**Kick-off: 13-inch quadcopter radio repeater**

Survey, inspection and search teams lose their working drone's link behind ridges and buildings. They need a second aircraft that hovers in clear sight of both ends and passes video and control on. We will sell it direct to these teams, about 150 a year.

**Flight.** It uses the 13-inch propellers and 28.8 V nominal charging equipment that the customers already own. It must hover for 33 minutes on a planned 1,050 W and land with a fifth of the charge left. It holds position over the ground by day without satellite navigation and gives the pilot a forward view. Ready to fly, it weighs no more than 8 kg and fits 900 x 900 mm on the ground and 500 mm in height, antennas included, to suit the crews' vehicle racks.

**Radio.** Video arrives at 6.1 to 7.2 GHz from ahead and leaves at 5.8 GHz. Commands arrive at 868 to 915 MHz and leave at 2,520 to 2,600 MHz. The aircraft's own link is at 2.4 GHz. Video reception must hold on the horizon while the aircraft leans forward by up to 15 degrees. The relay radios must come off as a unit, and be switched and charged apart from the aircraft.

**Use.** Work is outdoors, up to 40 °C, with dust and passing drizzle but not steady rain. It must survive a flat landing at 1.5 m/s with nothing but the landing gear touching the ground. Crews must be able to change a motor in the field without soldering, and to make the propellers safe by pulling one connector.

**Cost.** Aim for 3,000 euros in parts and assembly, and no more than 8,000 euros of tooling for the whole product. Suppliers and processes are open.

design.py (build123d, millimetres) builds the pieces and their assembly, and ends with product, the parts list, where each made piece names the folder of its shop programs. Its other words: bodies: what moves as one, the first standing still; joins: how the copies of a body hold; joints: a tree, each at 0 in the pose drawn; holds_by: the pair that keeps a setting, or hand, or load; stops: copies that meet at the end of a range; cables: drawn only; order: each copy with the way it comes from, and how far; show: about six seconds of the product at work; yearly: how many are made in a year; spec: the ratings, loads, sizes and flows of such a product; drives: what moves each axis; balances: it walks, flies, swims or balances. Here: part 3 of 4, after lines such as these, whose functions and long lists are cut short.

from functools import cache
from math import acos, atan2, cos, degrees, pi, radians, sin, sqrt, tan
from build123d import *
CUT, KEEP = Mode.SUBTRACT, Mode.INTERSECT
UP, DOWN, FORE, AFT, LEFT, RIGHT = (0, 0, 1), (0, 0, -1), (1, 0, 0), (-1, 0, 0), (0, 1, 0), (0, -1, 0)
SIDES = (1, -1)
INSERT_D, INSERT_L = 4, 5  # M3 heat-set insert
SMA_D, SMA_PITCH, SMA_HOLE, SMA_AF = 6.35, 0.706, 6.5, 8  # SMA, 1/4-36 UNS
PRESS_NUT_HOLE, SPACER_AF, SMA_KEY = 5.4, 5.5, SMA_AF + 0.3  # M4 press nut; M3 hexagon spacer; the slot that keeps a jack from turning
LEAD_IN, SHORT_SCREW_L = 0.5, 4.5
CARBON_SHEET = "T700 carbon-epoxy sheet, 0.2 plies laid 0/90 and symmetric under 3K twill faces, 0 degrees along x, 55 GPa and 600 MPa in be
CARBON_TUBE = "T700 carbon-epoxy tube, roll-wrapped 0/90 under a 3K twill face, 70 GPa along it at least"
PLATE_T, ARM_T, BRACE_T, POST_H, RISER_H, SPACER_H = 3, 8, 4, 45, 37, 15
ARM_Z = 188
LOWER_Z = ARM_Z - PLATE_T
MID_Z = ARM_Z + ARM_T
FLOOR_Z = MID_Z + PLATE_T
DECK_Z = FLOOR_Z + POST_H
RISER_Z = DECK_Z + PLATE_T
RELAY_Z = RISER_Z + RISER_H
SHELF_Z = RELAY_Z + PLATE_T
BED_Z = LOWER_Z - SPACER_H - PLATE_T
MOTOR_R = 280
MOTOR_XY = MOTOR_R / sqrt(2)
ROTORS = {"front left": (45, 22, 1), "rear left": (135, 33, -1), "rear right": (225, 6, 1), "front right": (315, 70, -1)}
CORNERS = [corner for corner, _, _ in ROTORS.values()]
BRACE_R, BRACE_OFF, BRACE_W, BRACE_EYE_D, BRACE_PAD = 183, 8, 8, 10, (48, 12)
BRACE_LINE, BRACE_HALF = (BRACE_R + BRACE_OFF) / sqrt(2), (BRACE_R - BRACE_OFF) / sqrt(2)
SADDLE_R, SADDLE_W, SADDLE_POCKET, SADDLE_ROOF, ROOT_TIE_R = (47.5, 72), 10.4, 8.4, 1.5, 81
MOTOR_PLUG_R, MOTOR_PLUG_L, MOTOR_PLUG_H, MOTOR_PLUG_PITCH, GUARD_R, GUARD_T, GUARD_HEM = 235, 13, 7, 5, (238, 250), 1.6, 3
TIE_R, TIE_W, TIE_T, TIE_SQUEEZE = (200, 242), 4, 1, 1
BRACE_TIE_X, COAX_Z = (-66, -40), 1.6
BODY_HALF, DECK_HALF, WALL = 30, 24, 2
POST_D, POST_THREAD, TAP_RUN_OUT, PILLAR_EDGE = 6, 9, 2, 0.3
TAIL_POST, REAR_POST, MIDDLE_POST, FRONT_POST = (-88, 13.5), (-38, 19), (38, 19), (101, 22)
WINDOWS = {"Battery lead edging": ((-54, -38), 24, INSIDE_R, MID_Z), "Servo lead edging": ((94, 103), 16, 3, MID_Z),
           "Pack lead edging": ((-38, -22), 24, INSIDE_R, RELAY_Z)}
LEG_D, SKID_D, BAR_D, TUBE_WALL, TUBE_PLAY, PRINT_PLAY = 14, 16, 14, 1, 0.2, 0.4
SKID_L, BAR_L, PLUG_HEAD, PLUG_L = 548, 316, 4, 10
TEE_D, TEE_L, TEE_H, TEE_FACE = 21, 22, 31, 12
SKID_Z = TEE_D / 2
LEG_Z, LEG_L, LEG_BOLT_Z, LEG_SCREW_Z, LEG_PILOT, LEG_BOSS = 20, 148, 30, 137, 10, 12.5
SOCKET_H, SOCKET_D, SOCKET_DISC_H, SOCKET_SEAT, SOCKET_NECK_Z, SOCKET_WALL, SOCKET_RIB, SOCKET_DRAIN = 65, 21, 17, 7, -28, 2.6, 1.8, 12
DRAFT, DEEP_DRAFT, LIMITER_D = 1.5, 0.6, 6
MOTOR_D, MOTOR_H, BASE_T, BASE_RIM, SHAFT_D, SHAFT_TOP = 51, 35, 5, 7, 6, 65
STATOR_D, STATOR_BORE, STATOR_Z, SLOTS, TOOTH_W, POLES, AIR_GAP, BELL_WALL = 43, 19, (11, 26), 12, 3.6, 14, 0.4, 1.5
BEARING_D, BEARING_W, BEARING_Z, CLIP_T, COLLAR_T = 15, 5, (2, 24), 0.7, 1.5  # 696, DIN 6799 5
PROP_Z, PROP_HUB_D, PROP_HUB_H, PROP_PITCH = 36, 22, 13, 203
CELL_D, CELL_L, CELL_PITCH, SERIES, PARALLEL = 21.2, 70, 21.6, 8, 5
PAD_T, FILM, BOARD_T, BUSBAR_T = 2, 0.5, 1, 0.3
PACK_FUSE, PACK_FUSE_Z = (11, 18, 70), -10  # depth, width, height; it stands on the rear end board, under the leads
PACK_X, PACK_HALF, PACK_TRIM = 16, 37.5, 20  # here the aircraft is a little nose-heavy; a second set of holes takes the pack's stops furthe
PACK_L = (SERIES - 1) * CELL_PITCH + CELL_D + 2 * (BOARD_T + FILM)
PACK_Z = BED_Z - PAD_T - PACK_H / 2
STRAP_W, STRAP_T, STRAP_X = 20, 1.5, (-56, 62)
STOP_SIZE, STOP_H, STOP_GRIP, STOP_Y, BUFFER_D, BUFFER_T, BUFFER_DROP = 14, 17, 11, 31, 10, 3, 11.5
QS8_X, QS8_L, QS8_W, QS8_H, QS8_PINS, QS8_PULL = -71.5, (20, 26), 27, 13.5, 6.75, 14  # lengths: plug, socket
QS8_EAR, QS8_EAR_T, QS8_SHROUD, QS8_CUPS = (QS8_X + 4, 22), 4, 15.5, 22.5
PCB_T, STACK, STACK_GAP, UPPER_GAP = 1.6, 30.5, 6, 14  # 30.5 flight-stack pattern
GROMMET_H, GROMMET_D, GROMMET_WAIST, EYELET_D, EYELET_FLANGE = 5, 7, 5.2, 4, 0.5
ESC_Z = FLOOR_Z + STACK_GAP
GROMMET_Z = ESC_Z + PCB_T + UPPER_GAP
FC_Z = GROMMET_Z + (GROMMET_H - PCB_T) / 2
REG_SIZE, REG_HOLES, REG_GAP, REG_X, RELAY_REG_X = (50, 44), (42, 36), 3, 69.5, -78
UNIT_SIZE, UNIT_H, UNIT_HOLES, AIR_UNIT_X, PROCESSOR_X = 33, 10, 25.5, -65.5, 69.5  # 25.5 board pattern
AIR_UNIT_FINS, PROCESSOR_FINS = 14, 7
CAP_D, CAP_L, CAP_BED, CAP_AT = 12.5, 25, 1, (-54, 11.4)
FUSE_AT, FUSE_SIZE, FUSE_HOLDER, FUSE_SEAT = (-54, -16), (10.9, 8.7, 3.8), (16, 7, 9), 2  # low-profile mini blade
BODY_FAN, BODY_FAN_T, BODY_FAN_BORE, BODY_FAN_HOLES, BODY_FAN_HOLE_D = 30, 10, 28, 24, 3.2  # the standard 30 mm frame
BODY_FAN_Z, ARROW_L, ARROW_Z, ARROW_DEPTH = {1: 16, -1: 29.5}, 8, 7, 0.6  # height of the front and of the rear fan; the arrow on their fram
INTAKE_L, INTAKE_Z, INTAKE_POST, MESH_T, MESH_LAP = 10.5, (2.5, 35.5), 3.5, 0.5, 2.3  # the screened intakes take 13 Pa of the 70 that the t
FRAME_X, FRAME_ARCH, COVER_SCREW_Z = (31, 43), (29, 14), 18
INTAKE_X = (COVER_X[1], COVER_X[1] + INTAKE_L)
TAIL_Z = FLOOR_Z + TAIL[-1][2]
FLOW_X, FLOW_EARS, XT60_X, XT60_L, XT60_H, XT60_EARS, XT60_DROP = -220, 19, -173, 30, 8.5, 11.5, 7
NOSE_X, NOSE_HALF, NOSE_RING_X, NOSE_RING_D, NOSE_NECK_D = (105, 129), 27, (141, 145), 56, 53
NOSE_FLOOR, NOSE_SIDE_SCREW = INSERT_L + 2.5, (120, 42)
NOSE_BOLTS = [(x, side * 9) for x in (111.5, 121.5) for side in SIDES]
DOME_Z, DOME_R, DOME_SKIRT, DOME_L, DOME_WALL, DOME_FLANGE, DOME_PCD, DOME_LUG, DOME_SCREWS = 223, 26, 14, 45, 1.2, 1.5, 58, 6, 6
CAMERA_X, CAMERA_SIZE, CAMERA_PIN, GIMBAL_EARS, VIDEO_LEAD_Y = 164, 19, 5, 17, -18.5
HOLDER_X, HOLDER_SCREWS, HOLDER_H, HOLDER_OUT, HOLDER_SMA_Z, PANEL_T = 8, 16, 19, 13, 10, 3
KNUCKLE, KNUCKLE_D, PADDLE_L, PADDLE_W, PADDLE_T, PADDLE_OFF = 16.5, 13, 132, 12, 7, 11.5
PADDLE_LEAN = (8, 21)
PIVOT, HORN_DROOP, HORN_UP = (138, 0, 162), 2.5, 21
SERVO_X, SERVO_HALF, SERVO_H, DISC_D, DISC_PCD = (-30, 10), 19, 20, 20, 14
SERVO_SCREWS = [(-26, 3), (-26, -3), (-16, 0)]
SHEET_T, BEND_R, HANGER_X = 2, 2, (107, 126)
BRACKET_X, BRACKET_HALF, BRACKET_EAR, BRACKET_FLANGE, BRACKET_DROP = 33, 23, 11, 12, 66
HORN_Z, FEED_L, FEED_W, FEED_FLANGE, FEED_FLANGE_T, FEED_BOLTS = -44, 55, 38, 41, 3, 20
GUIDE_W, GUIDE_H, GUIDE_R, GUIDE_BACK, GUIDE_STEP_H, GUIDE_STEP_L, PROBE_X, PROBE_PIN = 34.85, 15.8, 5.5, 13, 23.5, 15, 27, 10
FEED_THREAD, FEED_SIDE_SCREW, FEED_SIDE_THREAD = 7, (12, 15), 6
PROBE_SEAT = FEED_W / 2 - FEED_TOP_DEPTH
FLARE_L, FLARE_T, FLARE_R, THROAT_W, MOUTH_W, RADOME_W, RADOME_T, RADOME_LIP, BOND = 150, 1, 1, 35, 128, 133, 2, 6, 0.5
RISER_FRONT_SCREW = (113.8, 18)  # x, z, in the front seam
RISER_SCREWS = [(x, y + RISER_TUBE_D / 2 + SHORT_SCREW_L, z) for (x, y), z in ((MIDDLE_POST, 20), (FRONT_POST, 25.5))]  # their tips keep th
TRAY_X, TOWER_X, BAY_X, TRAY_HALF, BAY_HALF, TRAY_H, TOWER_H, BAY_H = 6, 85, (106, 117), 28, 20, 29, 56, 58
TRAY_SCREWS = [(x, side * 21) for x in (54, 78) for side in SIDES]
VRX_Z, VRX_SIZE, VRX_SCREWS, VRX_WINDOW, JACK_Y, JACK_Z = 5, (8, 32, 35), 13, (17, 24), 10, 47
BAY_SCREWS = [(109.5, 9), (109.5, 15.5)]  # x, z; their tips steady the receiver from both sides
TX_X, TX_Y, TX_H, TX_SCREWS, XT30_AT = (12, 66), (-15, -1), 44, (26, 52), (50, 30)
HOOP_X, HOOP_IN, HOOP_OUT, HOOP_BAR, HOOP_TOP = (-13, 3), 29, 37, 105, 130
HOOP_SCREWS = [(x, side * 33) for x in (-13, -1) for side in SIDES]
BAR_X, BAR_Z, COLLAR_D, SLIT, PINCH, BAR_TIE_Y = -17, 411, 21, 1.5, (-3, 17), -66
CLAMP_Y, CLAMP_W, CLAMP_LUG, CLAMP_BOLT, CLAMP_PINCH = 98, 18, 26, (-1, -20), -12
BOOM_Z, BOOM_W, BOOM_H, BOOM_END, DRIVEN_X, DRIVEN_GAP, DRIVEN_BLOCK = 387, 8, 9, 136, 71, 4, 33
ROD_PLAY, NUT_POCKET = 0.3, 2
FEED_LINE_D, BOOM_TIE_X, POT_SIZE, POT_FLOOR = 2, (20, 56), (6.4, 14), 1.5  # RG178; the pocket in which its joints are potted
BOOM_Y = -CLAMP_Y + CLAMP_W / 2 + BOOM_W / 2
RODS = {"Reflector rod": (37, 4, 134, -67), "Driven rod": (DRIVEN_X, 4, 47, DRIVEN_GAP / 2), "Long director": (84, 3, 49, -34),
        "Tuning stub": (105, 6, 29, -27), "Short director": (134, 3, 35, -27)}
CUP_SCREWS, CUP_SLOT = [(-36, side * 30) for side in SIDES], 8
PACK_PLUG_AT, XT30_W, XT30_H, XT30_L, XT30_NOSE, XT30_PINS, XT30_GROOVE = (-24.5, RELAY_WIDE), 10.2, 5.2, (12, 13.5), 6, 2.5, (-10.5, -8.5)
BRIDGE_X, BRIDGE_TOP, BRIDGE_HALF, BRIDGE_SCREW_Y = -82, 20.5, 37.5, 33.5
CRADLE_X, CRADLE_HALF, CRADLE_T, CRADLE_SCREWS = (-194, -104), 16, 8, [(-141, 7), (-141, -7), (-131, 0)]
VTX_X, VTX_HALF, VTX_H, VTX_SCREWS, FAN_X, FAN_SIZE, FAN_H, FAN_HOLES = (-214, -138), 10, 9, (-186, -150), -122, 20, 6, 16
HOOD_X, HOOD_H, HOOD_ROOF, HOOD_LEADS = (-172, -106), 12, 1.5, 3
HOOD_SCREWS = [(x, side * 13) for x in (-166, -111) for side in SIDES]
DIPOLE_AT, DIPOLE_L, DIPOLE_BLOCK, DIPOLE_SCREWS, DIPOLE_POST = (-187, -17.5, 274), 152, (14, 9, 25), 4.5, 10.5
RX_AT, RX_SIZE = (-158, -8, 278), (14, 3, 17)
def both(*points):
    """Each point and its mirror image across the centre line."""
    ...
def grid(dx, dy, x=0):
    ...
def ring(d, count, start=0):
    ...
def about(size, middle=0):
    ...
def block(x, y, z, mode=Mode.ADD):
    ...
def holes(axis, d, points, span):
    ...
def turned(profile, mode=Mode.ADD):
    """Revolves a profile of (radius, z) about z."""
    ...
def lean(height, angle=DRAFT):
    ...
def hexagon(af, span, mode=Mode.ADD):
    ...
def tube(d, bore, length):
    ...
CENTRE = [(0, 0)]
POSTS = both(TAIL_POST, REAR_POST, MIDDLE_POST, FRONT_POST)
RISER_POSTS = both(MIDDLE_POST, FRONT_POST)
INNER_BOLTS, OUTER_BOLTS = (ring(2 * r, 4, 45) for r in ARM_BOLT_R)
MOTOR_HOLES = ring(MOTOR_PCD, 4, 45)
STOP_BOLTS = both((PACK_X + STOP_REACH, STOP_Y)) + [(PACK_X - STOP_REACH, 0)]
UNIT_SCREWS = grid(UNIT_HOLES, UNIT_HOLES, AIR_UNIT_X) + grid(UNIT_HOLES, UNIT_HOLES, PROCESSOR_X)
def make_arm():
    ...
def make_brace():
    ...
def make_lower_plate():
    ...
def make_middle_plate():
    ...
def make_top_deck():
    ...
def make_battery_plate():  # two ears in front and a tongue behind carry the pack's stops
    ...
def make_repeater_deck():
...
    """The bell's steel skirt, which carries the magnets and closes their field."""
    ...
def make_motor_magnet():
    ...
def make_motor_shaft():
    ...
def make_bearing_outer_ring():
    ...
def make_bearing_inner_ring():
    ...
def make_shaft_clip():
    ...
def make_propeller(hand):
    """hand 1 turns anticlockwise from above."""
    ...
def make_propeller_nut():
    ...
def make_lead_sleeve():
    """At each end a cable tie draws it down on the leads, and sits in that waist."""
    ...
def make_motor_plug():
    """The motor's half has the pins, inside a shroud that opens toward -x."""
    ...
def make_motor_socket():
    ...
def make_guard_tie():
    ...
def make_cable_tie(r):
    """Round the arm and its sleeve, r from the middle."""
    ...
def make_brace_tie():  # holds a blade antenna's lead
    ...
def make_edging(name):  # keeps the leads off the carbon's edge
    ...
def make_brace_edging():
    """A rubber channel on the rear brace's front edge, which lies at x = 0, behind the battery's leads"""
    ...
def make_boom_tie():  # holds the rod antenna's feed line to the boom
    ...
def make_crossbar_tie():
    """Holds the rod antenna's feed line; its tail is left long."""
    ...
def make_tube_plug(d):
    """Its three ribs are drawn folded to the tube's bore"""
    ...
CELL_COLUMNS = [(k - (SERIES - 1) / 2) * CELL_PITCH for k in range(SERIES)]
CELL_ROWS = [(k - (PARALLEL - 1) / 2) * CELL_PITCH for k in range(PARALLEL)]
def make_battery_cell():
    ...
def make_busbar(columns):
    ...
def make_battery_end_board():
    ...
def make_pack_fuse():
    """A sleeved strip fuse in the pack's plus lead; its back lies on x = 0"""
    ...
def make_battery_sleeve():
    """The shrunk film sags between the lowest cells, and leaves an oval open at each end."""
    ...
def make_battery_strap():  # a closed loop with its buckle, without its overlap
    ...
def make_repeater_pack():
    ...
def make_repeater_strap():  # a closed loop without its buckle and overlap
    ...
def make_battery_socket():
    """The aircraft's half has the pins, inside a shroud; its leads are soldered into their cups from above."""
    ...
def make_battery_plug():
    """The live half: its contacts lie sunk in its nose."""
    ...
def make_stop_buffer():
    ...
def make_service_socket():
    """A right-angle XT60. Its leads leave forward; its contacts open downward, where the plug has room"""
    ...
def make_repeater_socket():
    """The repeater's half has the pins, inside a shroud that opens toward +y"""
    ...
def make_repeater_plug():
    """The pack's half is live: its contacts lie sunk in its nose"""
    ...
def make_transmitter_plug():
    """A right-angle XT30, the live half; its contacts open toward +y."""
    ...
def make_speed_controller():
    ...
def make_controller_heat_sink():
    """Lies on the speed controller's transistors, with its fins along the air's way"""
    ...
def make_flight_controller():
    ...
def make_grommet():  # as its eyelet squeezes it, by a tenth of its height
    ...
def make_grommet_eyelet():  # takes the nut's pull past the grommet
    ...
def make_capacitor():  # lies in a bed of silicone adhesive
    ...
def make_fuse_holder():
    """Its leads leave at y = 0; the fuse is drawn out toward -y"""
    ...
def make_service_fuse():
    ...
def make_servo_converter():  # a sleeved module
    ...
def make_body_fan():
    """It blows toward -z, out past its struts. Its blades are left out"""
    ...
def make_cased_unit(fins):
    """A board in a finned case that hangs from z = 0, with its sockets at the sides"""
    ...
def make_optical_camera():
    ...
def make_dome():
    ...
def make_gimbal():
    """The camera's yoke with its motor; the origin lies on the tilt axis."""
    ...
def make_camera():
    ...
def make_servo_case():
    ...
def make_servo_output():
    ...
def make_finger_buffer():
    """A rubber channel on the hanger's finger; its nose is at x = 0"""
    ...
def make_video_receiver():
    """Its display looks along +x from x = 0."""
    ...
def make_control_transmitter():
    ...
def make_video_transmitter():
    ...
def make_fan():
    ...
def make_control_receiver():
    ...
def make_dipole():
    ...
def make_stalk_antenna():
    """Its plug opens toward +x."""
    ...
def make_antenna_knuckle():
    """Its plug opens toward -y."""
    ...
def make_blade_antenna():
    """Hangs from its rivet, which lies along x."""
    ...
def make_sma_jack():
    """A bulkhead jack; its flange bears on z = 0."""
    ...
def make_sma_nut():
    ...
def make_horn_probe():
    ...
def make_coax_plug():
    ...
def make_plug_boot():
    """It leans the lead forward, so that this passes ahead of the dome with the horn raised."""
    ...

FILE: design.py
# ---------------------------------------------------------------- bought: fasteners
@cache
def make_screw(standard, d, length):
    head, high = {("ISO4762", 2): (3.8, 2), ("ISO4762", 3): (5.5, 3), ("ISO4762", 4): (7, 4), ("ISO7380", 3): (5.7, 1.65), ("ISO7380", 4): (7.6, 2.2),
                  ("ISO10642", 3): (6.72, 1.86), ("ISO10642", 4): (8.96, 2.48), ("TAPPING", 2.2): (4.2, 1.83), ("TAPPING", 2.9): (5.5, 2.41)}[standard, d]
    r, big = d / 2, head / 2
    point = [(0, -length), (0.1 * d, -length), (r, 0.8 * d - length)] if standard == "TAPPING" else [(0, -length), (0.78 * r, -length), (r, 0.12 * d - length)]
    crown = {"ISO4762": [(r, 0), (big, 0), (big, 0.9 * high), (big - 0.1 * high, high), (0, high)],
             "ISO7380": [(r, 0), (big, 0), (big, 0.15 * high), (0.8 * big, 0.65 * high), (0.5 * big, high), (0, high)],
             "TAPPING": [(r, 0), (big, 0), (big, 0.58 * high), (0.65 * big, high), (0, high)],
             "ISO10642": [(r, -high), (big, 0), (0, 0)]}[standard]
    top = crown[-1][1]
    with BuildPart() as piece:
        turned(point + crown)
        if standard == "TAPPING":
            with PolarLocations(0, 2, angular_range=180):
                block(about(0.5 * head), about(0.2 * d), (top / 2, top), CUT)
        else:
            hexagon((0.8 if standard == "ISO4762" else 0.64) * d, (top - 0.55 * high, top), CUT)
    return piece.part


@cache
def make_lock_nut(d):
    af, body, high = {3: (5.5, 2.4, 4), 4: (7, 3.2, 5)}[d]
    with BuildPart() as piece:
        hexagon(af, (0, body))
        turned([(0, body), (0.47 * af, body), (0.4 * af, high), (0, high)])
        holes("z", d, CENTRE, (0, high))
    return piece.part


def make_press_nut():
    with BuildPart() as piece:
        turned([(2, -0.9), (PRESS_NUT_HOLE / 2, -0.9), (PRESS_NUT_HOLE / 2, 0), (3.95, 0), (3.95, 2), (2, 2)])
    return piece.part


def make_tapped_spacer(length):  # locks its bolt to the plate
    with BuildPart() as piece:
        hexagon(SPACER_AF, (0, length))
        holes("z", 3, CENTRE, (0, length))
    return piece.part


def make_limiter():  # takes the motor screw's pull off the leg socket
    return tube(LIMITER_D, 4.4, SOCKET_SEAT)


def make_insert():
    with BuildPart() as piece:
        turned([(1.5, 0), (INSERT_D / 2, 0), (INSERT_D / 2, -INSERT_L), (1.5, -INSERT_L)])
    return piece.part


# ---------------------------------------------------------------- where each copy stands
def at(x, y, z, way=UP):
    return Plane((x, y, z), x_dir=LEFT if way in (FORE, AFT) else FORE, z_dir=way).location


def level(points, z, way=UP):
    return [at(x, y, z, way) for x, y in points]


def each(frames, *places):
    return [frame * place for frame in frames for place in places]


ARMS = [Rot(0, 0, corner) for corner in CORNERS]
MOTORS = each(ARMS, Pos(MOTOR_R, 0, MID_Z))
SOCKETS = each(ARMS, Pos(MOTOR_R, 0, ARM_Z))
SPINNERS = [motor * Rot(0, 0, blade - corner) for motor, (corner, blade, _) in zip(MOTORS, ROTORS.values())]
FEET = [Pos(x, y, 0) for x, y in ring(2 * MOTOR_R, 4, CORNERS[0])]
HOLDERS = [Pos(HOLDER_X, side * BRACE_LINE, ARM_Z) * Rot(0, 0, 90 - 90 * side) for side in SIDES]
KNUCKLES = each(HOLDERS, Pos(0, HOLDER_OUT - PANEL_T + 7, HOLDER_SMA_Z))
PACK = Pos(PACK_X, 0, PACK_Z)
TILT = Pos(*PIVOT) * Rot(0, HORN_DROOP, 0)
FEED = TILT * Pos(BRACKET_X, 0, HORN_Z)
THROAT = FEED * Pos(FEED_L + FLARE_GAP, 0, 0)
FLARE = Plane((0, THROAT_W / 2, THROAT_W / 2), x_dir=(FLARE_L, FLARE_RISE, FLARE_RISE), z_dir=(sin(FLARE_SLOPE), -cos(FLARE_SLOPE), 0)).location * Pos(0, -FLARE_SETBACK, -FLARE_T)
PROBE = FEED * Pos(PROBE_X, 0, PROBE_SEAT)
SHELF = Pos(0, 0, SHELF_Z)
CLAMPS = [Pos(BAR_X, -CLAMP_Y, BAR_Z), Pos(BAR_X, CLAMP_Y, BAR_Z) * Rot(0, -90, 0)]  # the left one waits for a second antenna
REGULATORS = [Pos(REG_X, 0, FLOOR_Z + REG_GAP), Pos(RELAY_REG_X, 0, SHELF_Z + REG_GAP) * Rot(0, 0, 180)]
JACKS = each(HOLDERS, at(0, HOLDER_OUT - PANEL_T, HOLDER_SMA_Z, LEFT) * Rot(0, 0, 90)) + [at(BAY_X[1] - PANEL_T, side * JACK_Y, SHELF_Z + JACK_Z, FORE) for side in SIDES]
COAX_PLUGS = [PROBE * Pos(0, 0, 7), JACKS[3] * Pos(0, 0, 7)]
BOOT = COAX_PLUGS[0] * Pos(0, 0, 9)
STOPS = [Pos(x, y, BED_Z) * Rot(0, 0, 180 * (x < PACK_X)) for x, y in STOP_BOLTS]
FAN_BOLTS = [(end, side * BODY_FAN_HOLES / 2, FLOOR_Z + BODY_FAN_Z[end] + BODY_FAN_HOLES / 2) for end in SIDES for side in SIDES]
COVER_SCREWS = [(x, side, FLOOR_Z + COVER_SCREW_Z) for x, _ in (MIDDLE_POST, REAR_POST) for side in SIDES]
DOME = at(NOSE_RING_X[1], 0, DOME_Z, FORE)

VTX_Z = SHELF_Z + CRADLE_T
TEE_BOLTS = (SKID_Z, LEG_BOLT_Z)
BUSBARS = [(CELL_COLUMNS[k] + CELL_PITCH / 2, (-1) ** k * (CELL_L + BUSBAR_T) / 2) for k in range(SERIES - 1)]

PLACES = {
    "Middle plate": [Pos(0, 0, MID_Z)],
    "Lower plate": [Pos(0, 0, LOWER_Z)],
    "Top deck": [Pos(0, 0, DECK_Z)],
    "Battery plate": [Pos(0, 0, BED_Z)],
    "Battery pad": [Pos(0, 0, BED_Z - PAD_T)],
    "Arm": each(ARMS, Pos(0, 0, ARM_Z)),
    "Brace": [Rot(0, 0, 90 * k) * Pos(0, BRACE_LINE, ARM_Z - BRACE_T) for k in range(4)],
    "Standoff": level(POSTS, FLOOR_Z),
    "Battery spacer": level(OUTER_BOLTS, BED_Z + PLATE_T),
    "Standoff screw": level(POSTS, MID_Z, DOWN),
    "Deck screw": level(both(TAIL_POST, REAR_POST), RISER_Z),
    "Inner arm bolt": level(INNER_BOLTS, LOWER_Z, DOWN),
    "Outer arm bolt": level(OUTER_BOLTS, BED_Z, DOWN),
    "Arm nut": level(INNER_BOLTS + OUTER_BOLTS, FLOOR_Z),
    "Brace bolt": each(ARMS, *level(both((BRACE_R, BRACE_OFF)), MID_Z)),
    "Brace nut": each(ARMS, *level(both((BRACE_R, BRACE_OFF)), ARM_Z - BRACE_T, DOWN)),
    "Lead sleeve": each(ARMS, Pos(0, 0, MID_Z)),
    "Lead saddle": each(ARMS, Pos(0, 0, MID_Z)),
    "Root tie": each(ARMS, Pos(ROOT_TIE_R, 0, ARM_Z)),
    "Cable tie": each(ARMS, Pos(TIE_R[0], 0, ARM_Z)),
    "Motor plug": each(ARMS, Pos(MOTOR_PLUG_R, 0, MID_Z)),
    "Motor socket": each(ARMS, Pos(MOTOR_PLUG_R, 0, MID_Z)),
    "Lead guard": each(ARMS, Pos(0, 0, ARM_Z)),
    "Guard tie": each(ARMS, Pos(TIE_R[1], 0, ARM_Z)),
    "Brace tie": level(both(*[(x, BRACE_LINE) for x in BRACE_TIE_X]), ARM_Z),
    "Brace edging": [Pos(BRACE_PAD[1] / 2 - BRACE_LINE, 0, ARM_Z - BRACE_T)],
    **{name: [Pos(0, 0, z)] for name, (*_, z) in WINDOWS.items()},
    # Landing gear
    "Leg socket": SOCKETS,
    "Compression limiter": each(SOCKETS, *level(MOTOR_HOLES, -SOCKET_SEAT)),
    "Motor screw": each(SOCKETS, *level(MOTOR_HOLES, -SOCKET_SEAT, DOWN)),
    "Leg": each(FEET, Pos(0, 0, LEG_Z)),
    "Leg screw": each(SOCKETS, at(LEG_BOSS - lean(ARM_Z - SOCKET_DISC_H - LEG_SCREW_Z - 3, DEEP_DRAFT), 0, LEG_SCREW_Z - ARM_Z, FORE)),
    "Tee": each(FEET, Pos(0, 0, SKID_Z)),
    "Tee bolt": each(FEET, *[at(0, -TEE_FACE, z, RIGHT) for z in TEE_BOLTS]),
    "Tee nut": each(FEET, *[at(0, TEE_FACE, z, LEFT) for z in TEE_BOLTS]),
    "Skid": [Pos(-SKID_L / 2, side * MOTOR_XY, SKID_Z) * Rot(0, 90, 0) for side in SIDES],
    "Skid plug": [at(end * SKID_L / 2, side * MOTOR_XY, SKID_Z, (end, 0, 0)) for side in SIDES for end in SIDES],
    # Rotors
    "Motor base": MOTORS,
    "Motor stator": MOTORS,
    "Motor winding": MOTORS,
    "Bearing outer ring": each(MOTORS, *[Pos(0, 0, z) for z in BEARING_Z]),
    "Bearing inner ring": each(MOTORS, *[Pos(0, 0, z) for z in BEARING_Z]),
    "Motor bell": SPINNERS,
    "Motor flux ring": SPINNERS,
    "Motor magnet": each(SPINNERS, *[Rot(0, 0, k * 360 / POLES) for k in range(POLES)]),
    "Motor shaft": SPINNERS,
    "Shaft clip": each(SPINNERS, Pos(0, 0, BEARING_Z[0] - CLIP_T)),
    "Propeller CCW": each(SPINNERS[0::2], Pos(0, 0, PROP_Z)),
    "Propeller CW": each(SPINNERS[1::2], Pos(0, 0, PROP_Z)),
    "Propeller nut": each(SPINNERS, Pos(0, 0, PROP_Z + PROP_HUB_H)),
    # Flight battery
    "Battery sleeve": [PACK],
    "Battery cell": [PACK * at(x, -(-1) ** k * CELL_L / 2, z, (0, (-1) ** k, 0)) for k, x in enumerate(CELL_COLUMNS) for z in CELL_ROWS],
    "Series busbar": [PACK * Pos(x, y, 0) for x, y in BUSBARS],
    "End busbar": [PACK * Pos(x, -(CELL_L + BUSBAR_T) / 2, 0) for x in (CELL_COLUMNS[0], CELL_COLUMNS[-1])],
    "Battery end board": [PACK * Pos(end * (PACK_L / 2 - FILM - BOARD_T / 2), 0, 0) for end in SIDES],
    "Pack fuse": [PACK * Pos(FILM - PACK_L / 2, 0, PACK_FUSE_Z)],
    "Battery strap": [Pos(x, 0, PACK_Z) for x in STRAP_X],
    "Battery stop": STOPS,
    "Stop buffer": each(STOPS, at(-STOP_SIZE / 2, 0, -BUFFER_DROP, FORE)),
    "Stop bolt": each(STOPS, at(0, 0, -STOP_GRIP, DOWN)),
    "Stop nut": each(STOPS, Pos(0, 0, PLATE_T)),
    "Battery socket": [Pos(QS8_X, 0, MID_Z)],
    "Battery plug": [Pos(QS8_X, 0, MID_Z)],
    "Socket bolt": level(both(QS8_EAR), MID_Z - QS8_EAR_T, DOWN),
    # Carrier's electronics
    "Stack bolt": level(grid(STACK, STACK), MID_Z, DOWN),
    "Stack spacer": level(grid(STACK, STACK), FLOOR_Z),
    "Upper spacer": level(grid(STACK, STACK), ESC_Z + PCB_T),
    "Speed controller": [Pos(0, 0, ESC_Z)],
    "Controller heat sink": [Pos(0, 0, ESC_Z + PCB_T + 1)],
    "Capacitor": [Pos(*CAP_AT, FLOOR_Z + CAP_BED + CAP_D / 2)],
    "Fuse holder": [Pos(*FUSE_AT, FLOOR_Z)],
    "Service fuse": [Pos(*FUSE_AT, FLOOR_Z) * Pos(0, -FUSE_SEAT, FUSE_HOLDER[2] / 2)],
    "Servo converter": [Pos(0, 0, FLOOR_Z + NOSE_FLOOR)],
    "Grommet": level(grid(STACK, STACK), GROMMET_Z),
    "Grommet eyelet": level(grid(STACK, STACK), GROMMET_Z),
    "Flight controller": [Pos(0, 0, FC_Z)],
    "Stack nut": level(grid(STACK, STACK), GROMMET_Z + GROMMET_H + EYELET_FLANGE),
    "Regulator board": REGULATORS,
    "Board bolt": each(REGULATORS, *level(grid(*REG_HOLES), -REG_GAP - PLATE_T, DOWN)),
    "Board spacer": each(REGULATORS, *level(grid(*REG_HOLES), -REG_GAP)),
    "Board nut": each(REGULATORS, *level(grid(*REG_HOLES), PCB_T)),
    "Air unit": [Pos(AIR_UNIT_X, 0, DECK_Z)],
    "Optical processor": [Pos(PROCESSOR_X, 0, DECK_Z)],
    "Unit screw": level(UNIT_SCREWS, RISER_Z),
    "Front fan frame": [Pos(0, 0, FLOOR_Z)],
    "Rear fan frame": [Pos(0, 0, FLOOR_Z)],
    "Body fan": [at(end * (FRAME_X[1] - BODY_FAN_T / 2) - BODY_FAN_T / 2, 0, FLOOR_Z + BODY_FAN_Z[end], FORE) for end in SIDES],  # both with their struts aft
    "Body fan screw": [at(end * FRAME_X[1], y, z, (end, 0, 0)) for end, y, z in FAN_BOLTS],
    "Body fan nut": [at(end * FRAME_X[0], y, z, (-end, 0, 0)) for end, y, z in FAN_BOLTS],
    # Covers, nose and tail
    "Frame insert": [at(x, side * (BODY_HALF - WALL), z, (0, side, 0)) for x, side, z in COVER_SCREWS],
    "Side cover screw": [at(x, side * BODY_HALF, z, (0, side, 0)) for x, side, z in COVER_SCREWS],
    "Tail insert": level(both(QS8_EAR), FLOOR_Z, DOWN),
    "Left cover": [Pos(0, 0, FLOOR_Z)],
    "Right cover": [Pos(0, 0, FLOOR_Z)],
    "Intake mesh": [at(sum(INTAKE_X) / 2, side * (BODY_HALF - WALL), FLOOR_Z + sum(INTAKE_Z) / 2, (0, -side, 0)) for side in SIDES],
    "Tail": [Pos(0, 0, FLOOR_Z)],
    "Optical camera": [Pos(FLOW_X, 0, TAIL_Z)],
    "Service socket": [Pos(XT60_X, 0, TAIL_Z - XT60_DROP)],
    "Tail screw": level([(FLOW_X + side * FLOW_EARS, 0) for side in SIDES], TAIL_Z - 2, DOWN) + level(both((XT60_X, XT60_EARS)), TAIL_Z - XT60_DROP - 2, DOWN),
    "Nose": [Pos(0, 0, FLOOR_Z)],
    "Nose insert": level(NOSE_BOLTS, FLOOR_Z, DOWN),
    "Nose screw": level(NOSE_BOLTS, MID_Z - SHEET_T, DOWN),
    "Nose side screw": [at(NOSE_SIDE_SCREW[0], side * NOSE_HALF, FLOOR_Z + NOSE_SIDE_SCREW[1], (0, side, 0)) for side in SIDES],
    "Gimbal": [Pos(CAMERA_X, 0, DOME_Z)],
    "Camera": [Pos(CAMERA_X, 0, DOME_Z)],
    "Gimbal screw": [at(NOSE_RING_X[1] + 2, 0, DOME_Z + side * GIMBAL_EARS, FORE) for side in SIDES],
    "Dome": [DOME],
    "Dome screw": each([DOME], *level(ring(DOME_PCD, DOME_SCREWS), DOME_FLANGE)),
    "Antenna holder": HOLDERS,
    "Holder screw": each(HOLDERS, *level([(side * HOLDER_SCREWS / 2, 0) for side in SIDES], -BRACE_T, DOWN)),
    "SMA jack": JACKS,
    "SMA nut": each(JACKS, Pos(0, 0, PANEL_T)),
    "Antenna knuckle": KNUCKLES,
    "Blade antenna": [knuckle * Pos(0, KNUCKLE, 0) * Rot(fold, 0, 0) for knuckle, fold in zip(KNUCKLES, PADDLE_LEAN)],
    # Horn
    "Servo hanger": [Pos(*PIVOT)],
    "Finger buffer": [Pos(*PIVOT) * HORN_ON_STOP * Pos(0, SERVO_HALF + SHEET_T / 2, 0)],
    "Servo case": [Pos(*PIVOT)],
    "Servo screw": [Pos(*PIVOT) * at(x, side * (SERVO_HALF + SHEET_T), z, (0, side, 0)) for side in SIDES for x, z in SERVO_SCREWS],
    "Servo output": [TILT],
    "Horn bracket": [TILT],
    "Disc screw": [TILT * at(x, side * (BRACKET_HALF + SHEET_T), z, (0, side, 0)) for side in SIDES for x, z in ring(DISC_PCD, 4)],
    "Horn feed": [FEED],
    "Feed screw": [FEED * at(-SHEET_T, y, z, AFT) for y, z in grid(FEED_BOLTS, FEED_BOLTS)],
    "Feed side screw": [FEED * at(FEED_SIDE_SCREW[0], -FEED_W / 2, FEED_SIDE_SCREW[1], RIGHT)],
    "Horn half": [THROAT * Rot(turn, 0, 0) * FLARE for turn in (90, 270)],
    "Horn cover": [THROAT * at(FLARE_L + RADOME_T, 0, 0, AFT)],
    "Horn probe": [PROBE],
    "Coax plug": COAX_PLUGS,
    "Plug boot": [BOOT],
    # Repeater
    "Riser": [Pos(0, 0, RISER_Z)],
    "Riser tube": level(RISER_POSTS, RISER_Z),
    "Riser screw": [at(x, side * y, RISER_Z + z, (0, side, 0)) for x, y, z in RISER_SCREWS for side in SIDES] + [at(RISER_FRONT_SCREW[0], 0, RISER_Z + RISER_FRONT_SCREW[1], FORE)],
    "Riser bolt": level(RISER_POSTS, SHELF_Z),
    "Repeater deck": [Pos(0, 0, RELAY_Z)],
    "Radio tray": [SHELF],
    "Hoop": [SHELF],
    "Hoop screw": level(HOOP_SCREWS, RELAY_Z, DOWN),
    "Tray screw": level(TRAY_SCREWS + CRADLE_SCREWS, RELAY_Z, DOWN),
    "Video receiver": [Pos(BAY_X[1] - PANEL_T, 0, SHELF_Z + VRX_Z)],
    "Receiver screw": [at(BAY_X[1], side * VRX_SCREWS, SHELF_Z + VRX_Z + 5, FORE) for side in SIDES],
    "Bay screw": [at(x, side * (VRX_SIZE[1] / 2 + SHORT_SCREW_L), SHELF_Z + z, (0, side, 0)) for x, z in BAY_SCREWS for side in SIDES],
    "Control transmitter": [Pos(0, 0, SHELF_Z + WALL)],
    "Transmitter screw": level([(x, sum(TX_Y) / 2) for x in TX_SCREWS], SHELF_Z, DOWN) + level([(x, 0) for x in VTX_SCREWS], VTX_Z - WALL, DOWN),
    "Transmitter plug": [Pos(XT30_AT[0], TX_Y[0], SHELF_Z + XT30_AT[1])],
    "Crossbar": [at(BAR_X, -BAR_L / 2, BAR_Z, LEFT)],
    "Crossbar plug": [at(BAR_X, side * BAR_L / 2, BAR_Z, (0, side, 0)) for side in SIDES],
    "Crossbar tie": [Pos(BAR_X, BAR_TIE_Y, BAR_Z)],
    "Pinch bolt": level(both(PINCH), SHELF_Z + HOOP_BAR, DOWN),
    "Pinch nut": level(both(PINCH), SHELF_Z + HOOP_TOP),
    "Crossbar clamp": CLAMPS,
    "Clamp screw": each(CLAMPS, at(COLLAR_D / 2, 0, CLAMP_PINCH, FORE)),
    **{name: [clamp * at(CLAMP_BOLT[0], -CLAMP_W / 2, CLAMP_BOLT[1], RIGHT)] for name, clamp in zip(("Boom bolt", "Spare clamp bolt"), CLAMPS)},
    "Boom nut": [clamp * at(CLAMP_BOLT[0], CLAMP_W / 2 + boom, CLAMP_BOLT[1], LEFT) for clamp, boom in zip(CLAMPS, (BOOM_W - NUT_POCKET, 0))],
    "Antenna boom": [Pos(BAR_X, BOOM_Y, BOOM_Z)],
    "Boom tie": [Pos(x, BOOM_Y, BOOM_Z) for x in BOOM_TIE_X],
    **{name: [Pos(x, BOOM_Y, BOOM_Z + foot)] for name, (x, _, _, foot) in RODS.items()},
    "Driven rod": [at(DRIVEN_X, BOOM_Y, BOOM_Z + side * DRIVEN_GAP / 2, (0, 0, side)) for side in SIDES],
    "Pack pad": [Pos(0, 0, RELAY_Z - PAD_T)],
    "Repeater pack": [Pos(0, 0, RELAY_Z - PAD_T)],
    "Pack cup": [Pos(0, 0, RELAY_Z)],
    "Repeater socket": [Pos(*PACK_PLUG_AT, RELAY_Z)],
    "Repeater plug": [Pos(*PACK_PLUG_AT, RELAY_Z)],
    "Cup screw": level(CUP_SCREWS, SHELF_Z),
    "Strap bridge": [Pos(BRIDGE_X, 0, SHELF_Z)],
    "Bridge insert": level(both((BRIDGE_X, BRIDGE_SCREW_Y)), SHELF_Z, DOWN),
    "Bridge screw": level(both((BRIDGE_X, BRIDGE_SCREW_Y)), RELAY_Z, DOWN),
    "Repeater strap": [Pos(BRIDGE_X, 0, SHELF_Z)],
    "Transmitter cradle": [SHELF],
    "Video transmitter": [Pos(0, 0, VTX_Z)],
    "Fan": [Pos(FAN_X, 0, VTX_Z)],
    "Fan screw": level(grid(FAN_HOLES, FAN_HOLES, FAN_X)[1:3], VTX_Z + FAN_H),
    "Transmitter cover": [Pos(0, 0, VTX_Z)],
    "Cover screw": level(HOOD_SCREWS, VTX_Z + HOOD_H),
    "Stalk antenna": [Pos(VTX_X[0] - 1, 0, VTX_Z + VTX_H / 2)],
    "Dipole": [Pos(*DIPOLE_AT)],
    "Dipole screw": [Pos(*DIPOLE_AT) * at(side * DIPOLE_SCREWS, -DIPOLE_BLOCK[1] / 2, 0, RIGHT) for side in SIDES],
    "Control receiver": [Pos(*RX_AT)],
    "Control receiver screw": [Pos(*RX_AT) * at(0, -RX_SIZE[1], 0, RIGHT)],
}

# Every screw that goes into a metal thread without a lock nut is set with medium thread lock
SCREWS = {
    "Standoff screw": ("ISO10642", 3, 10), "Deck screw": ("ISO7380", 3, 10), "Nose screw": ("ISO7380", 3, 10), "Side cover screw": ("ISO7380", 3, 6),
    "Inner arm bolt": ("ISO4762", 4, 16), "Motor screw": ("ISO4762", 4, 20), "Stop bolt": ("ISO4762", 4, 20), "Outer arm bolt": ("ISO10642", 4, 35),
    "Brace bolt": ("ISO7380", 3, 18), "Body fan screw": ("ISO7380", 3, 18), "Tee bolt": ("ISO7380", 3, 30), "Socket bolt": ("ISO7380", 3, 12), "Feed screw": ("ISO7380", 3, 8),
    "Stack bolt": ("ISO7380", 3, 35), "Pinch bolt": ("ISO4762", 3, 35), "Boom bolt": ("ISO4762", 3, 30), "Riser bolt": ("ISO4762", 3, 50),
    "Spare clamp bolt": ("ISO4762", 3, 25), "Board bolt": ("ISO10642", 3, 14), "Bridge screw": ("ISO10642", 3, 8),
    "Unit screw": ("ISO4762", 2, 6), "Receiver screw": ("ISO4762", 2, 6), "Transmitter screw": ("ISO4762", 2, 6),
    "Servo screw": ("ISO4762", 2, 5), "Disc screw": ("ISO4762", 2, 5), "Feed side screw": ("ISO4762", 2, 5),
    "Leg screw": ("TAPPING", 2.9, 22), "Clamp screw": ("TAPPING", 2.9, 16), "Hoop screw": ("TAPPING", 2.9, 13), "Holder screw": ("TAPPING", 2.9, 13),
    "Tray screw": ("TAPPING", 2.9, 9.5), "Cup screw": ("TAPPING", 2.9, 9.5), "Riser screw": ("TAPPING", 2.2, SHORT_SCREW_L),
    "Bay screw": ("TAPPING", 2.2, SHORT_SCREW_L), "Nose side screw": ("TAPPING", 2.2, SHORT_SCREW_L),
    "Tail screw": ("TAPPING", 2.2, 9.5), "Gimbal screw": ("TAPPING", 2.2, 9.5), "Dome screw": ("TAPPING", 2.2, 6.5),
    "Control receiver screw": ("TAPPING", 2.2, 9.5), "Fan screw": ("TAPPING", 2.2, 13), "Cover screw": ("TAPPING", 2.2, 19), "Dipole screw": ("TAPPING", 2.2, 19),
}
NUTS = {"Stop nut": 4, "Brace nut": 3, "Tee nut": 3, "Stack nut": 3, "Board nut": 3, "Pinch nut": 3, "Boom nut": 3, "Body fan nut": 3}


def copies(name, shape=None):
    if shape is None:
        shape = make_screw(*SCREWS[name]) if name in SCREWS else make_lock_nut(NUTS[name])
    return [place * shape for place in PLACES[name]]


if __name__ == "__main__":
    assembly = Compound(children=[
        *copies("Middle plate", make_middle_plate()),  # Middle plate
        *copies("Lower plate", make_lower_plate()),  # Lower plate
        *copies("Top deck", make_top_deck()),  # Top deck
        *copies("Battery plate", make_battery_plate()),  # Battery plate
        *copies("Battery pad", make_battery_pad()),  # Battery pad
        *copies("Arm", make_arm()),  # Arm
        *copies("Brace", make_brace()),  # Brace
        *copies("Standoff", make_standoff()),  # Standoff
        *copies("Battery spacer", make_battery_spacer()),  # Battery spacer
        *copies("Standoff screw"),  # Standoff screw
        *copies("Deck screw"),  # Deck screw
        *copies("Inner arm bolt"),  # Inner arm bolt
        *copies("Outer arm bolt"),  # Outer arm bolt
        *copies("Arm nut", make_press_nut()),  # Arm nut
        *copies("Brace bolt"),  # Brace bolt
        *copies("Brace nut"),  # Brace nut
        *copies("Lead sleeve", make_lead_sleeve()),  # Lead sleeve
        *copies("Lead saddle", make_lead_saddle()),  # Lead saddle
        *copies("Root tie", make_cable_tie(ROOT_TIE_R)),  # Root tie
        *copies("Cable tie", make_cable_tie(TIE_R[0])),  # Cable tie
        *copies("Motor plug", make_motor_plug()),  # Motor plug
        *copies("Motor socket", make_motor_socket()),  # Motor socket
        *copies("Lead guard", make_lead_guard()),  # Lead guard
        *copies("Guard tie", make_guard_tie()),  # Guard tie
        *copies("Brace tie", make_brace_tie()),  # Brace tie
        *copies("Brace edging", make_brace_edging()),  # Brace edging
        *copies("Battery lead edging", make_edging("Battery lead edging")),  # Battery lead edging
        *copies("Servo lead edging", make_edging("Servo lead edging")),  # Servo lead edging
        *copies("Pack lead edging", make_edging("Pack lead edging")),  # Pack lead edging
        *copies("Leg socket", make_leg_socket()),  # Leg socket
        *copies("Compression limiter", make_limiter()),  # Compression limiter
        *copies("Motor screw"),  # Motor screw
        *copies("Leg", make_leg()),  # Leg
        *copies("Leg screw"),  # Leg screw
        *copies("Tee", make_tee()),  # Tee
        *copies("Tee bolt"),  # Tee bolt
        *copies("Tee nut"),  # Tee nut
        *copies("Skid", make_skid()),  # Skid
        *copies("Skid plug", make_tube_plug(SKID_D)),  # Skid plug
        *copies("Motor base", make_motor_base()),  # Motor base
        *copies("Motor stator", make_motor_stator()),  # Motor stator
        *copies("Motor winding", make_motor_winding()),  # Motor winding
        *copies("Bearing outer ring", make_bearing_outer_ring()),  # Bearing outer ring
        *copies("Bearing inner ring", make_bearing_inner_ring()),  # Bearing inner ring
        *copies("Motor bell", make_motor_bell()),  # Motor bell
        *copies("Motor flux ring", make_motor_flux_ring()),  # Motor flux ring
        *copies("Motor magnet", make_motor_magnet()),  # Motor magnet
        *copies("Motor shaft", make_motor_shaft()),  # Motor shaft
        *copies("Shaft clip", make_shaft_clip()),  # Shaft clip
        *copies("Propeller CCW", make_propeller(1)),  # Propeller CCW
        *copies("Propeller CW", make_propeller(-1)),  # Propeller CW
        *copies("Propeller nut", make_propeller_nut()),  # Propeller nut
        *copies("Battery sleeve", make_battery_sleeve()),  # Battery sleeve
        *copies("Battery cell", make_battery_cell()),  # Battery cell
        *copies("Series busbar", make_busbar(2)),  # Series busbar
        *copies("End busbar", make_busbar(1)),  # End busbar
        *copies("Battery end board", make_battery_end_board()),  # Battery end board
        *copies("Pack fuse", make_pack_fuse()),  # Pack fuse
        *copies("Battery strap", make_battery_strap()),  # Battery strap
        *copies("Battery stop", make_battery_stop()),  # Battery stop
        *copies("Stop buffer", make_stop_buffer()),  # Stop buffer
        *copies("Stop bolt"),  # Stop bolt
        *copies("Stop nut"),  # Stop nut
        *copies("Battery socket", make_battery_socket()),  # Battery socket
        *copies("Battery plug", make_battery_plug()),  # Battery plug
        *copies("Socket bolt"),  # Socket bolt
        *copies("Stack bolt"),  # Stack bolt
        *copies("Stack spacer", make_tapped_spacer(STACK_GAP)),  # Stack spacer
        *copies("Upper spacer", make_tapped_spacer(UPPER_GAP)),  # Upper spacer
        *copies("Speed controller", make_speed_controller()),  # Speed controller
        *copies("Controller heat sink", make_controller_heat_sink()),  # Controller heat sink
        *copies("Capacitor", make_capacitor()),  # Capacitor
        *copies("Fuse holder", make_fuse_holder()),  # Fuse holder
        *copies("Service fuse", make_service_fuse()),  # Service fuse
        *copies("Servo converter", make_servo_converter()),  # Servo converter
        *copies("Grommet", make_grommet()),  # Grommet
        *copies("Grommet eyelet", make_grommet_eyelet()),  # Grommet eyelet
        *copies("Flight controller", make_flight_controller()),  # Flight controller
        *copies("Stack nut"),  # Stack nut
        *copies("Regulator board", make_regulator_board()),  # Regulator board
        *copies("Board bolt"),  # Board bolt
        *copies("Board spacer", make_tapped_spacer(REG_GAP)),  # Board spacer
        *copies("Board nut"),  # Board nut
        *copies("Air unit", make_cased_unit(AIR_UNIT_FINS)),  # Air unit
        *copies("Optical processor", make_cased_unit(PROCESSOR_FINS)),  # Optical processor
        *copies("Unit screw"),  # Unit screw
        *copies("Front fan frame", make_front_fan_frame()),  # Front fan frame
        *copies("Rear fan frame", make_rear_fan_frame()),  # Rear fan frame
        *copies("Body fan", make_body_fan()),  # Body fan
        *copies("Body fan screw"),  # Body fan screw
        *copies("Body fan nut"),  # Body fan nut
        *copies("Frame insert", make_insert()),  # Frame insert
        *copies("Left cover", make_left_cover()),  # Left cover
        *copies("Right cover", make_right_cover()),  # Right cover
        *copies("Intake mesh", make_intake_mesh()),  # Intake mesh
        *copies("Side cover screw"),  # Side cover screw
        *copies("Tail", make_tail()),  # Tail
        *copies("Tail insert", make_insert()),  # Tail insert
        *copies("Optical camera", make_optical_camera()),  # Optical camera
        *copies("Service socket", make_service_socket()),  # Service socket
        *copies("Tail screw"),  # Tail screw
        *copies("Nose", make_nose()),  # Nose
        *copies("Nose insert", make_insert()),  # Nose insert
        *copies("Nose screw"),  # Nose screw
        *copies("Nose side screw"),  # Nose side screw
        *copies("Gimbal", make_gimbal()),  # Gimbal
        *copies("Camera", make_camera()),  # Camera
        *copies("Gimbal screw"),  # Gimbal screw
        *copies("Dome", make_dome()),  # Dome
        *copies("Dome screw"),  # Dome screw
        *copies("Antenna holder", make_antenna_holder()),  # Antenna holder
        *copies("Holder screw"),  # Holder screw
        *copies("SMA jack", make_sma_jack()),  # SMA jack
        *copies("SMA nut", make_sma_nut()),  # SMA nut
        *copies("Antenna knuckle", make_antenna_knuckle()),  # Antenna knuckle
        *copies("Blade antenna", make_blade_antenna()),  # Blade antenna
        *copies("Servo hanger", make_servo_hanger()),  # Servo hanger
        *copies("Finger buffer", make_finger_buffer()),  # Finger buffer
        *copies("Servo case", make_servo_case()),  # Servo case
        *copies("Servo screw"),  # Servo screw
        *copies("Servo output", make_servo_output()),  # Servo output
        *copies("Horn bracket", make_horn_bracket()),  # Horn bracket
        *copies("Disc screw"),  # Disc screw
        *copies("Horn feed", make_horn_feed()),  # Horn feed
        *copies("Feed screw"),  # Feed screw
        *copies("Feed side screw"),  # Feed side screw
        *copies("Horn half", make_horn_half()),  # Horn half
        *copies("Horn cover", make_horn_cover()),  # Horn cover
        *copies("Horn probe", make_horn_probe()),  # Horn probe
        *copies("Coax plug", make_coax_plug()),  # Coax plug
        *copies("Plug boot", make_plug_boot()),  # Plug boot
        *copies("Riser", make_riser()),  # Riser
        *copies("Riser tube", make_riser_tube()),  # Riser tube
        *copies("Riser screw"),  # Riser screw
        *copies("Riser bolt"),  # Riser bolt

        *copies("Repeater deck", make_repeater_deck()),  # Repeater deck
        *copies("Radio tray", make_radio_tray()),  # Radio tray
        *copies("Hoop", make_hoop()),  # Hoop
        *copies("Hoop screw"),  # Hoop screw
        *copies("Tray screw"),  # Tray screw
        *copies("Video receiver", make_video_receiver()),  # Video receiver
        *copies("Receiver screw"),  # Receiver screw
        *copies("Bay screw"),  # Bay screw
        *copies("Control transmitter", make_control_transmitter()),  # Control transmitter
        *copies("Transmitter screw"),  # Transmitter screw
        *copies("Transmitter plug", make_transmitter_plug()),  # Transmitter plug
        *copies("Crossbar", make_crossbar()),  # Crossbar
        *copies("Crossbar plug", make_tube_plug(BAR_D)),  # Crossbar plug
        *copies("Crossbar tie", make_crossbar_tie()),  # Crossbar tie
        *copies("Pinch bolt"),  # Pinch bolt
        *copies("Pinch nut"),  # Pinch nut
        *copies("Crossbar clamp", make_crossbar_clamp()),  # Crossbar clamp
        *copies("Clamp screw"),  # Clamp screw
        *copies("Boom bolt"),  # Boom bolt
        *copies("Spare clamp bolt"),  # Spare clamp bolt
        *copies("Boom nut"),  # Boom nut
        *copies("Antenna boom", make_antenna_boom()),  # Antenna boom
        *copies("Boom tie", make_boom_tie()),  # Boom tie
        *copies("Reflector rod", make_rod("Reflector rod")),  # Reflector rod
        *copies("Driven rod", make_rod("Driven rod")),  # Driven rod
        *copies("Long director", make_rod("Long director")),  # Long director
        *copies("Tuning stub", make_rod("Tuning stub")),  # Tuning stub
        *copies("Short director", make_rod("Short director")),  # Short director
        *copies("Pack pad", make_pack_pad()),  # Pack pad
        *copies("Repeater pack", make_repeater_pack()),  # Repeater pack
        *copies("Pack cup", make_pack_cup()),  # Pack cup
        *copies("Repeater socket", make_repeater_socket()),  # Repeater socket
        *copies("Repeater plug", make_repeater_plug()),  # Repeater plug
        *copies("Cup screw"),  # Cup screw
        *copies("Strap bridge", make_strap_bridge()),  # Strap bridge
        *copies("Bridge insert", make_insert()),  # Bridge insert
        *copies("Bridge screw"),  # Bridge screw
        *copies("Repeater strap", make_repeater_strap()),  # Repeater strap
        *copies("Transmitter cradle", make_transmitter_cradle()),  # Transmitter cradle
        *copies("Video transmitter", make_video_transmitter()),  # Video transmitter
        *copies("Fan", make_fan()),  # Fan
        *copies("Fan screw"),  # Fan screw
        *copies("Transmitter cover", make_transmitter_cover()),  # Transmitter cover
        *copies("Cover screw"),  # Cover screw
        *copies("Stalk antenna", make_stalk_antenna()),  # Stalk antenna
        *copies("Dipole", make_dipole()),  # Dipole
        *copies("Dipole screw"),  # Dipole screw
        *copies("Control receiver", make_control_receiver()),  # Control receiver
        *copies("Control receiver screw"),  # Control receiver screw
    ])


# ---------------------------------------------------------------- product
def every(*names):
    return [f"{name}-{k + 1}" for name in names for k in range(len(PLACES[name]))]


def share(name, k, parts):
    """The k-th of equal shares of a piece's copies."""
    size = len(PLACES[name]) // parts
    return every(name)[k * size:(k + 1) * size]


def spot(place, *point):
    return [round(v, 2) for v in (place * Pos(*point)).position]


def way(place, direction):
    return [round(v, 4) for v in (place * Pos(*direction)).position - place.position]


def tapped(d, pitch, *spans, male=False):
    return [{"male": male, "d": d, "pitch": pitch, "from": list(a), "to": list(b)} for a, b in spans]


def made(name, material, finish):
    return {name: {"folder": name.lower().replace(" ", "_"), "material": material, "finish": finish}}


def bought(name, finish, grams, material=None, **more):
    return {"bought": name, "finish": finish, "grams": grams, **({"material": material} if material else {}), **more}


CARBON, NYLON, BLACK_METAL, OLIVE, PALE = "#2c2e31 plastic", "#1b1c1e plastic", "#17181a paint", "#504f45 paint", "aluminium"
MOTOR = "brushless outrunner motor 4315, 380 rpm/V, 8S, 1500 W, sensorless, N42SH magnets"
BATTERY = "Li-ion battery pack 8S5P 21700, 28.8 V 25 Ah, with balance lead, thermistor and 250 A fuse for 58 V that breaks 2000 A"
GIMBAL = "camera 1080p on a one-axis brushless gimbal with magnetic encoder, 5 V 2 W"
SERVO = "double-shaft servo 35 kg cm with potentiometer, 7.4 V, 2.3 A at stall"
ESC = "four-in-one speed controller 8S, 4 x 80 A, with current sensor and finned heat sink"
PADDLE = "folding blade antenna 2.4 GHz with SMA plug"
COAX = "flexible coaxial lead 3.6 with stranded core and SMA plugs, for repeated bending at radius 30"
SMA = dict(d=SMA_D, pitch=SMA_PITCH)
UNIT_THREADS = tapped(2, 0.4, *[((x, y, 0), (x, y, -5)) for x, y in grid(UNIT_HOLES, UNIT_HOLES)])

STOCK = {**dict.fromkeys(["Arm", "Brace", "Lower plate", "Middle plate", "Top deck", "Battery plate", "Repeater deck"], CARBON_SHEET),
         **dict.fromkeys(["Leg", "Skid", "Crossbar"], CARBON_TUBE)}

PIECES = {}
for names, material, finish in [
    (list(STOCK), "phenolic laminate", CARBON),
    (["Leg socket"], "PA6-GF30", NYLON),
    (["Tee", "Left cover", "Right cover", "Tail", "Nose", "Antenna holder", "Riser", "Radio tray", "Hoop", "Crossbar clamp", "Antenna boom",
      "Strap bridge", "Pack cup", "Transmitter cradle", "Transmitter cover", "Front fan frame", "Rear fan frame", "Battery stop", "Lead guard", "Lead saddle"], "PA12", NYLON),
    (["Standoff", "Battery spacer", "Riser tube"], "aluminium 6061-T6", "#3a3538 anodised aluminium"),
    (["Horn bracket", "Servo hanger"], "aluminium 5052-H32", PALE),
    (list(RODS), "brass C360", "brass"),
    (["Horn half"], "aluminium 5052-H32", OLIVE),
    (["Horn feed"], "aluminium 6061-T6", OLIVE),
    (["Horn cover"], "ASA", "#2e2e30 plastic"),
    (["Battery pad", "Pack pad"], "rubber EPDM", "black rubber"),
    (["Intake mesh"], "fabric", "black fabric"),
    (["Regulator board"], "FR4", "black plastic"),
]:
    for name in names:
        PIECES |= made(name, material, finish)
for name, stock in STOCK.items():
    PIECES[name]["stock"] = stock
PIECES["Standoff"]["threads"] = tapped(3, 0.5, ((0, 0, 0), (0, 0, POST_THREAD)), ((0, 0, POST_H), (0, 0, POST_H - POST_THREAD)))
PIECES["Horn feed"]["threads"] = (tapped(3, 0.5, *[((0, y, z), (FEED_THREAD, y, z)) for y, z in grid(FEED_BOLTS, FEED_BOLTS)])
                                  + tapped(2, 0.4, [(FEED_SIDE_SCREW[0], depth - FEED_W / 2, FEED_SIDE_SCREW[1]) for depth in (0, FEED_SIDE_THREAD)])
                                  + tapped(*SMA.values(), ((PROBE_X, 0, PROBE_SEAT), (PROBE_X, 0, GUIDE_H / 2))))
for name, (standard, d, length) in SCREWS.items():
    PIECES[name] = {"bought": f"{standard} {'' if standard == 'TAPPING' else 'M'}{d}x{length}"}
for name, d in NUTS.items():
    PIECES[name] = {"bought": f"ISO10511 M{d}"}
PIECES |= {
    **{name: {"bought": f"INSERT M3x{INSERT_L}"} for name in ("Nose insert", "Bridge insert", "Tail insert", "Frame insert")},
    "Arm nut": {"bought": "CLINCH M4"},  # the knurled kind for laminate
    "Stop buffer": {"bought": f"FOOT {BUFFER_D}x{BUFFER_T}"},
    "Brace edging": bought(f"rubber edge channel for {BRACE_T} mm sheet", "black rubber", 0.9, "rubber EPDM"),
    "Finger buffer": bought(f"rubber edge channel for {SHEET_T} mm sheet", "black rubber", 0.4, "rubber EPDM"),
    **{name: bought(f"hexagon spacer M3 x {length}, tapped through", "aluminium", round(0.052 * length, 2), "aluminium", threads=tapped(3, 0.5, ((0, 0, 0), (0, 0, length))))
       for name, length in (("Stack spacer", STACK_GAP), ("Upper spacer", UPPER_GAP), ("Board spacer", REG_GAP))},
    "Compression limiter": bought(f"split compression limiter M4 x {SOCKET_SEAT}", "zinc steel", 0.7, "steel"),
    **{name: bought("edging strip for 3 mm plate", "black rubber", 0.4, "silicone") for name in WINDOWS},
    "Brace tie": bought("cable tie 2.5 x 100", "black plastic", 0.2, "PA6", flexible=True),
    "Fuse holder": bought("holder for a low-profile mini blade fuse, 20 A", "black plastic", 2, "PA6"),
    "Service fuse": bought("low-profile mini blade fuse, 10 A 58 V", "red plastic", 0.4, "PA6"),
    "Grommet": bought("damping grommet M3", "blue rubber", 0.1, "silicone"),
    "Grommet eyelet": bought(f"flanged eyelet {EYELET_D} x {GROMMET_H} for M3", "brass", 0.3, "brass"),
    "Skid plug": bought("ribbed tube end plug 16", NYLON, 1.2, "HDPE"),
    "Crossbar plug": bought("ribbed tube end plug 14", NYLON, 1, "HDPE"),
    "Lead sleeve": bought("braided sleeving 8", "#222326 plastic", 1.5, "fabric"),
    "Cable tie": bought("cable tie 4 x 100", "black plastic", 0.3, "PA6", flexible=True),
    "Root tie": bought("cable tie 4 x 100", "black plastic", 0.3, "PA6", flexible=True),
    "Boom tie": bought("cable tie 2.5 x 100", "black plastic", 0.2, "PA6", flexible=True),
    "Guard tie": bought("cable tie 4 x 100", "black plastic", 0.3, "PA6", flexible=True),
    "Motor plug": bought("keyed three-pole plug with 3.5 mm contacts, 60 A", "#3a3c40 plastic", 3.5, "PA6"),
    "Motor socket": bought("keyed three-pole socket with 3.5 mm contacts, 60 A", "#3a3c40 plastic", 3.5, "PA6"),
    "Crossbar tie": bought("cable tie 2.5 x 100", "#c8cf6a plastic", 0.2, "PA6", flexible=True),
    "Motor base": bought(MOTOR, BLACK_METAL, 30, "aluminium", threads=tapped(4, 0.7, *[((x, y, 0), (x, y, BASE_T)) for x, y in MOTOR_HOLES])),
    "Motor stator": bought(MOTOR, "steel", 66, "electrical steel M270-35A"),
    "Motor winding": bought(MOTOR, "copper", 45, "copper"),
    "Motor bell": bought(MOTOR, BLACK_METAL, 17.5, "aluminium"),
    "Motor flux ring": bought(MOTOR, BLACK_METAL, 51, "mild steel S235"),
    "Motor magnet": bought(MOTOR, "nickel", 1.3, "steel"),
    "Motor shaft": bought(MOTOR, "steel", 14, "steel", threads=tapped(6, 1, ((0, 0, PROP_Z + PROP_HUB_H - 2), (0, 0, SHAFT_TOP)), male=True)),
    "Bearing outer ring": bought(MOTOR, "steel", 2.6, "steel"),
    "Bearing inner ring": bought(MOTOR, "steel", 1.2, "steel"),
    "Shaft clip": bought(MOTOR, "blackened steel", 0.3, "steel"),
    "Propeller CCW": bought("three-blade propeller 13 x 8, CCW", "#3c3e42 plastic", 36, "PA6-GF30"),
    "Propeller CW": bought("three-blade propeller 13 x 8, CW", "#3c3e42 plastic", 36, "PA6-GF30"),
    "Propeller nut": bought("flanged lock nut M6, DIN 6926", "zinc steel", 3.5, "steel", threads=tapped(6, 1, ((0, 0, 0), (0, 0, 6.5)))),
    "Battery sleeve": bought(BATTERY, "#1d1e20 plastic", 60, "PVC"),
    "Battery cell": bought(BATTERY, "#5f8f6a plastic", 70, "steel"),
    "Series busbar": bought(BATTERY, "nickel", 9, "steel"),
    "End busbar": bought(BATTERY, "nickel", 4, "steel"),
    "Battery end board": bought(BATTERY, "#2c4a44 plastic", 12, "phenolic laminate"),
    "Pack fuse": bought(BATTERY, "black plastic", 25, "PA6"),
    "Battery strap": bought("hook-and-loop strap 20 x 450", "black fabric", 9, "fabric"),
    "Repeater strap": bought("hook-and-loop strap 20 x 300", "#2b2c2f fabric", 6, "fabric"),
    "Repeater pack": bought("Li-ion pack 4S1P 21700, 14.4 V 5 Ah, with protection and thermistor", "white plastic", 295, "PVC"),
    "Battery socket": bought("QS8 panel socket with 8 mm contacts, 180 A", "#e0a820 plastic", 22, "PA6"),
    "Battery plug": bought("QS8-S anti-spark plug with 8 mm contacts, 180 A", "#e0a820 plastic", 20, "PA6"),
    "Service socket": bought("XT60 right-angle panel socket, 30 A", "#e0a820 plastic", 6, "PA6"),
    "Repeater socket": bought("XT30 socket with 2 mm pins, 15 A", "#e0a820 plastic", 0.9, "PA6"),
    "Repeater plug": bought("XT30 plug with sunk contacts, 15 A", "#e0a820 plastic", 1.1, "PA6"),
    "Transmitter plug": bought("XT30 angle plug, 15 A", "#e0a820 plastic", 1.5, "PA6"),
    "Speed controller": bought(ESC, "#151719 plastic", 38, "FR4"),
    "Controller heat sink": bought(ESC, "#3a3538 anodised aluminium", 15, "aluminium"),
    "Servo converter": bought("step-down converter module with inlet fuse and current limit, 9 to 55 V in, 7.4 V 5 A out", "black plastic", 7, "FR4"),
    "Body fan": bought("axial fan 30 x 30 x 10, 4 litres a second, 12 V 1.8 W", "black plastic", 8, "PBT-GF30"),
    "Flight controller": bought("flight controller with gyroscope and barometer, 5 V 1.5 W", "#151719 plastic", 11, "FR4"),
    "Capacitor": bought("electrolytic capacitor 1000 uF 50 V", "black plastic", 5, "aluminium"),
    "Air unit": bought("digital video and control air unit 2.4 GHz in a finned case, 12 V 10 W", "#55585c paint", 42, "aluminium", threads=UNIT_THREADS),
    "Optical processor": bought("optical positioning processor in a finned case, 5 V 4 W", "#55585c paint", 31, "aluminium", threads=UNIT_THREADS),
    "Optical camera": bought("downward positioning camera, 5 V 1 W", NYLON, 12, "PC"),
    "Gimbal": bought(GIMBAL, "#8b8e92 paint", 16, "aluminium"),
    "Camera": bought(GIMBAL, "#303236 plastic", 10, "PC"),
    "Dome": bought("clear camera dome 52", "clear", 14, "PC"),
    "Servo case": bought(SERVO, "#8e1f52 paint", 58, "aluminium", threads=tapped(2, 0.4, *[((x, s * SERVO_HALF, z), (x, s * (SERVO_HALF - 5), z)) for s in SIDES for x, z in SERVO_SCREWS])),
    "Servo output": bought(SERVO, "blackened steel", 9, "aluminium", threads=tapped(2, 0.4, *[((x, s * BRACKET_HALF, z), (x, s * (SERVO_HALF + 0.3), z)) for s in SIDES for x, z in ring(DISC_PCD, 4)])),
    "Video receiver": bought("video receiver 6.1 to 7.2 GHz, 5 V 2 W", "#35286a paint", 22, "aluminium", threads=tapped(2, 0.4, *[((0, s * VRX_SCREWS, 5), (-5, s * VRX_SCREWS, 5)) for s in SIDES])),
    "Control transmitter": bought("control transmitter module 2520 to 2600 MHz, 30 dBm, 12 V 6 W", "#a9b6c8 plastic", 45, "aluminium", threads=tapped(2, 0.4, *[((x, sum(TX_Y) / 2, 0), (x, sum(TX_Y) / 2, 5)) for x in TX_SCREWS])),
    "Video transmitter": bought("video transmitter 5.8 GHz in a finned case, 12 V 8 W", "#b0767c paint", 32, "aluminium", threads=tapped(2, 0.4, *[((x, 0, 0), (x, 0, 5)) for x in VTX_SCREWS])
                                + tapped(*SMA.values(), ((VTX_X[0] - 7, 0, VTX_H / 2), (VTX_X[0], 0, VTX_H / 2)), male=True)),
    "Fan": bought("blower fan 20 x 20 x 6, 5 V 0.3 W", "black plastic", 3, "PBT-GF30"),
    "Control receiver": bought("control receiver 868 to 915 MHz, 5 V 0.5 W", "#1f3a32 plastic", 2, "FR4"),
    "Dipole": bought("T dipole antenna 150, 868 to 915 MHz", NYLON, 5, "PA6"),
    "Stalk antenna": bought("capped stalk antenna 5.8 GHz with SMA plug", "#2a2b2e plastic", 16, "ABS", threads=tapped(*SMA.values(), ((0, 0, 0), (-6, 0, 0)))),
    "Antenna knuckle": bought(PADDLE, "#26272a plastic", 6, "ABS", threads=tapped(*SMA.values(), ((0, 0, 0), (0, 5, 0)))),
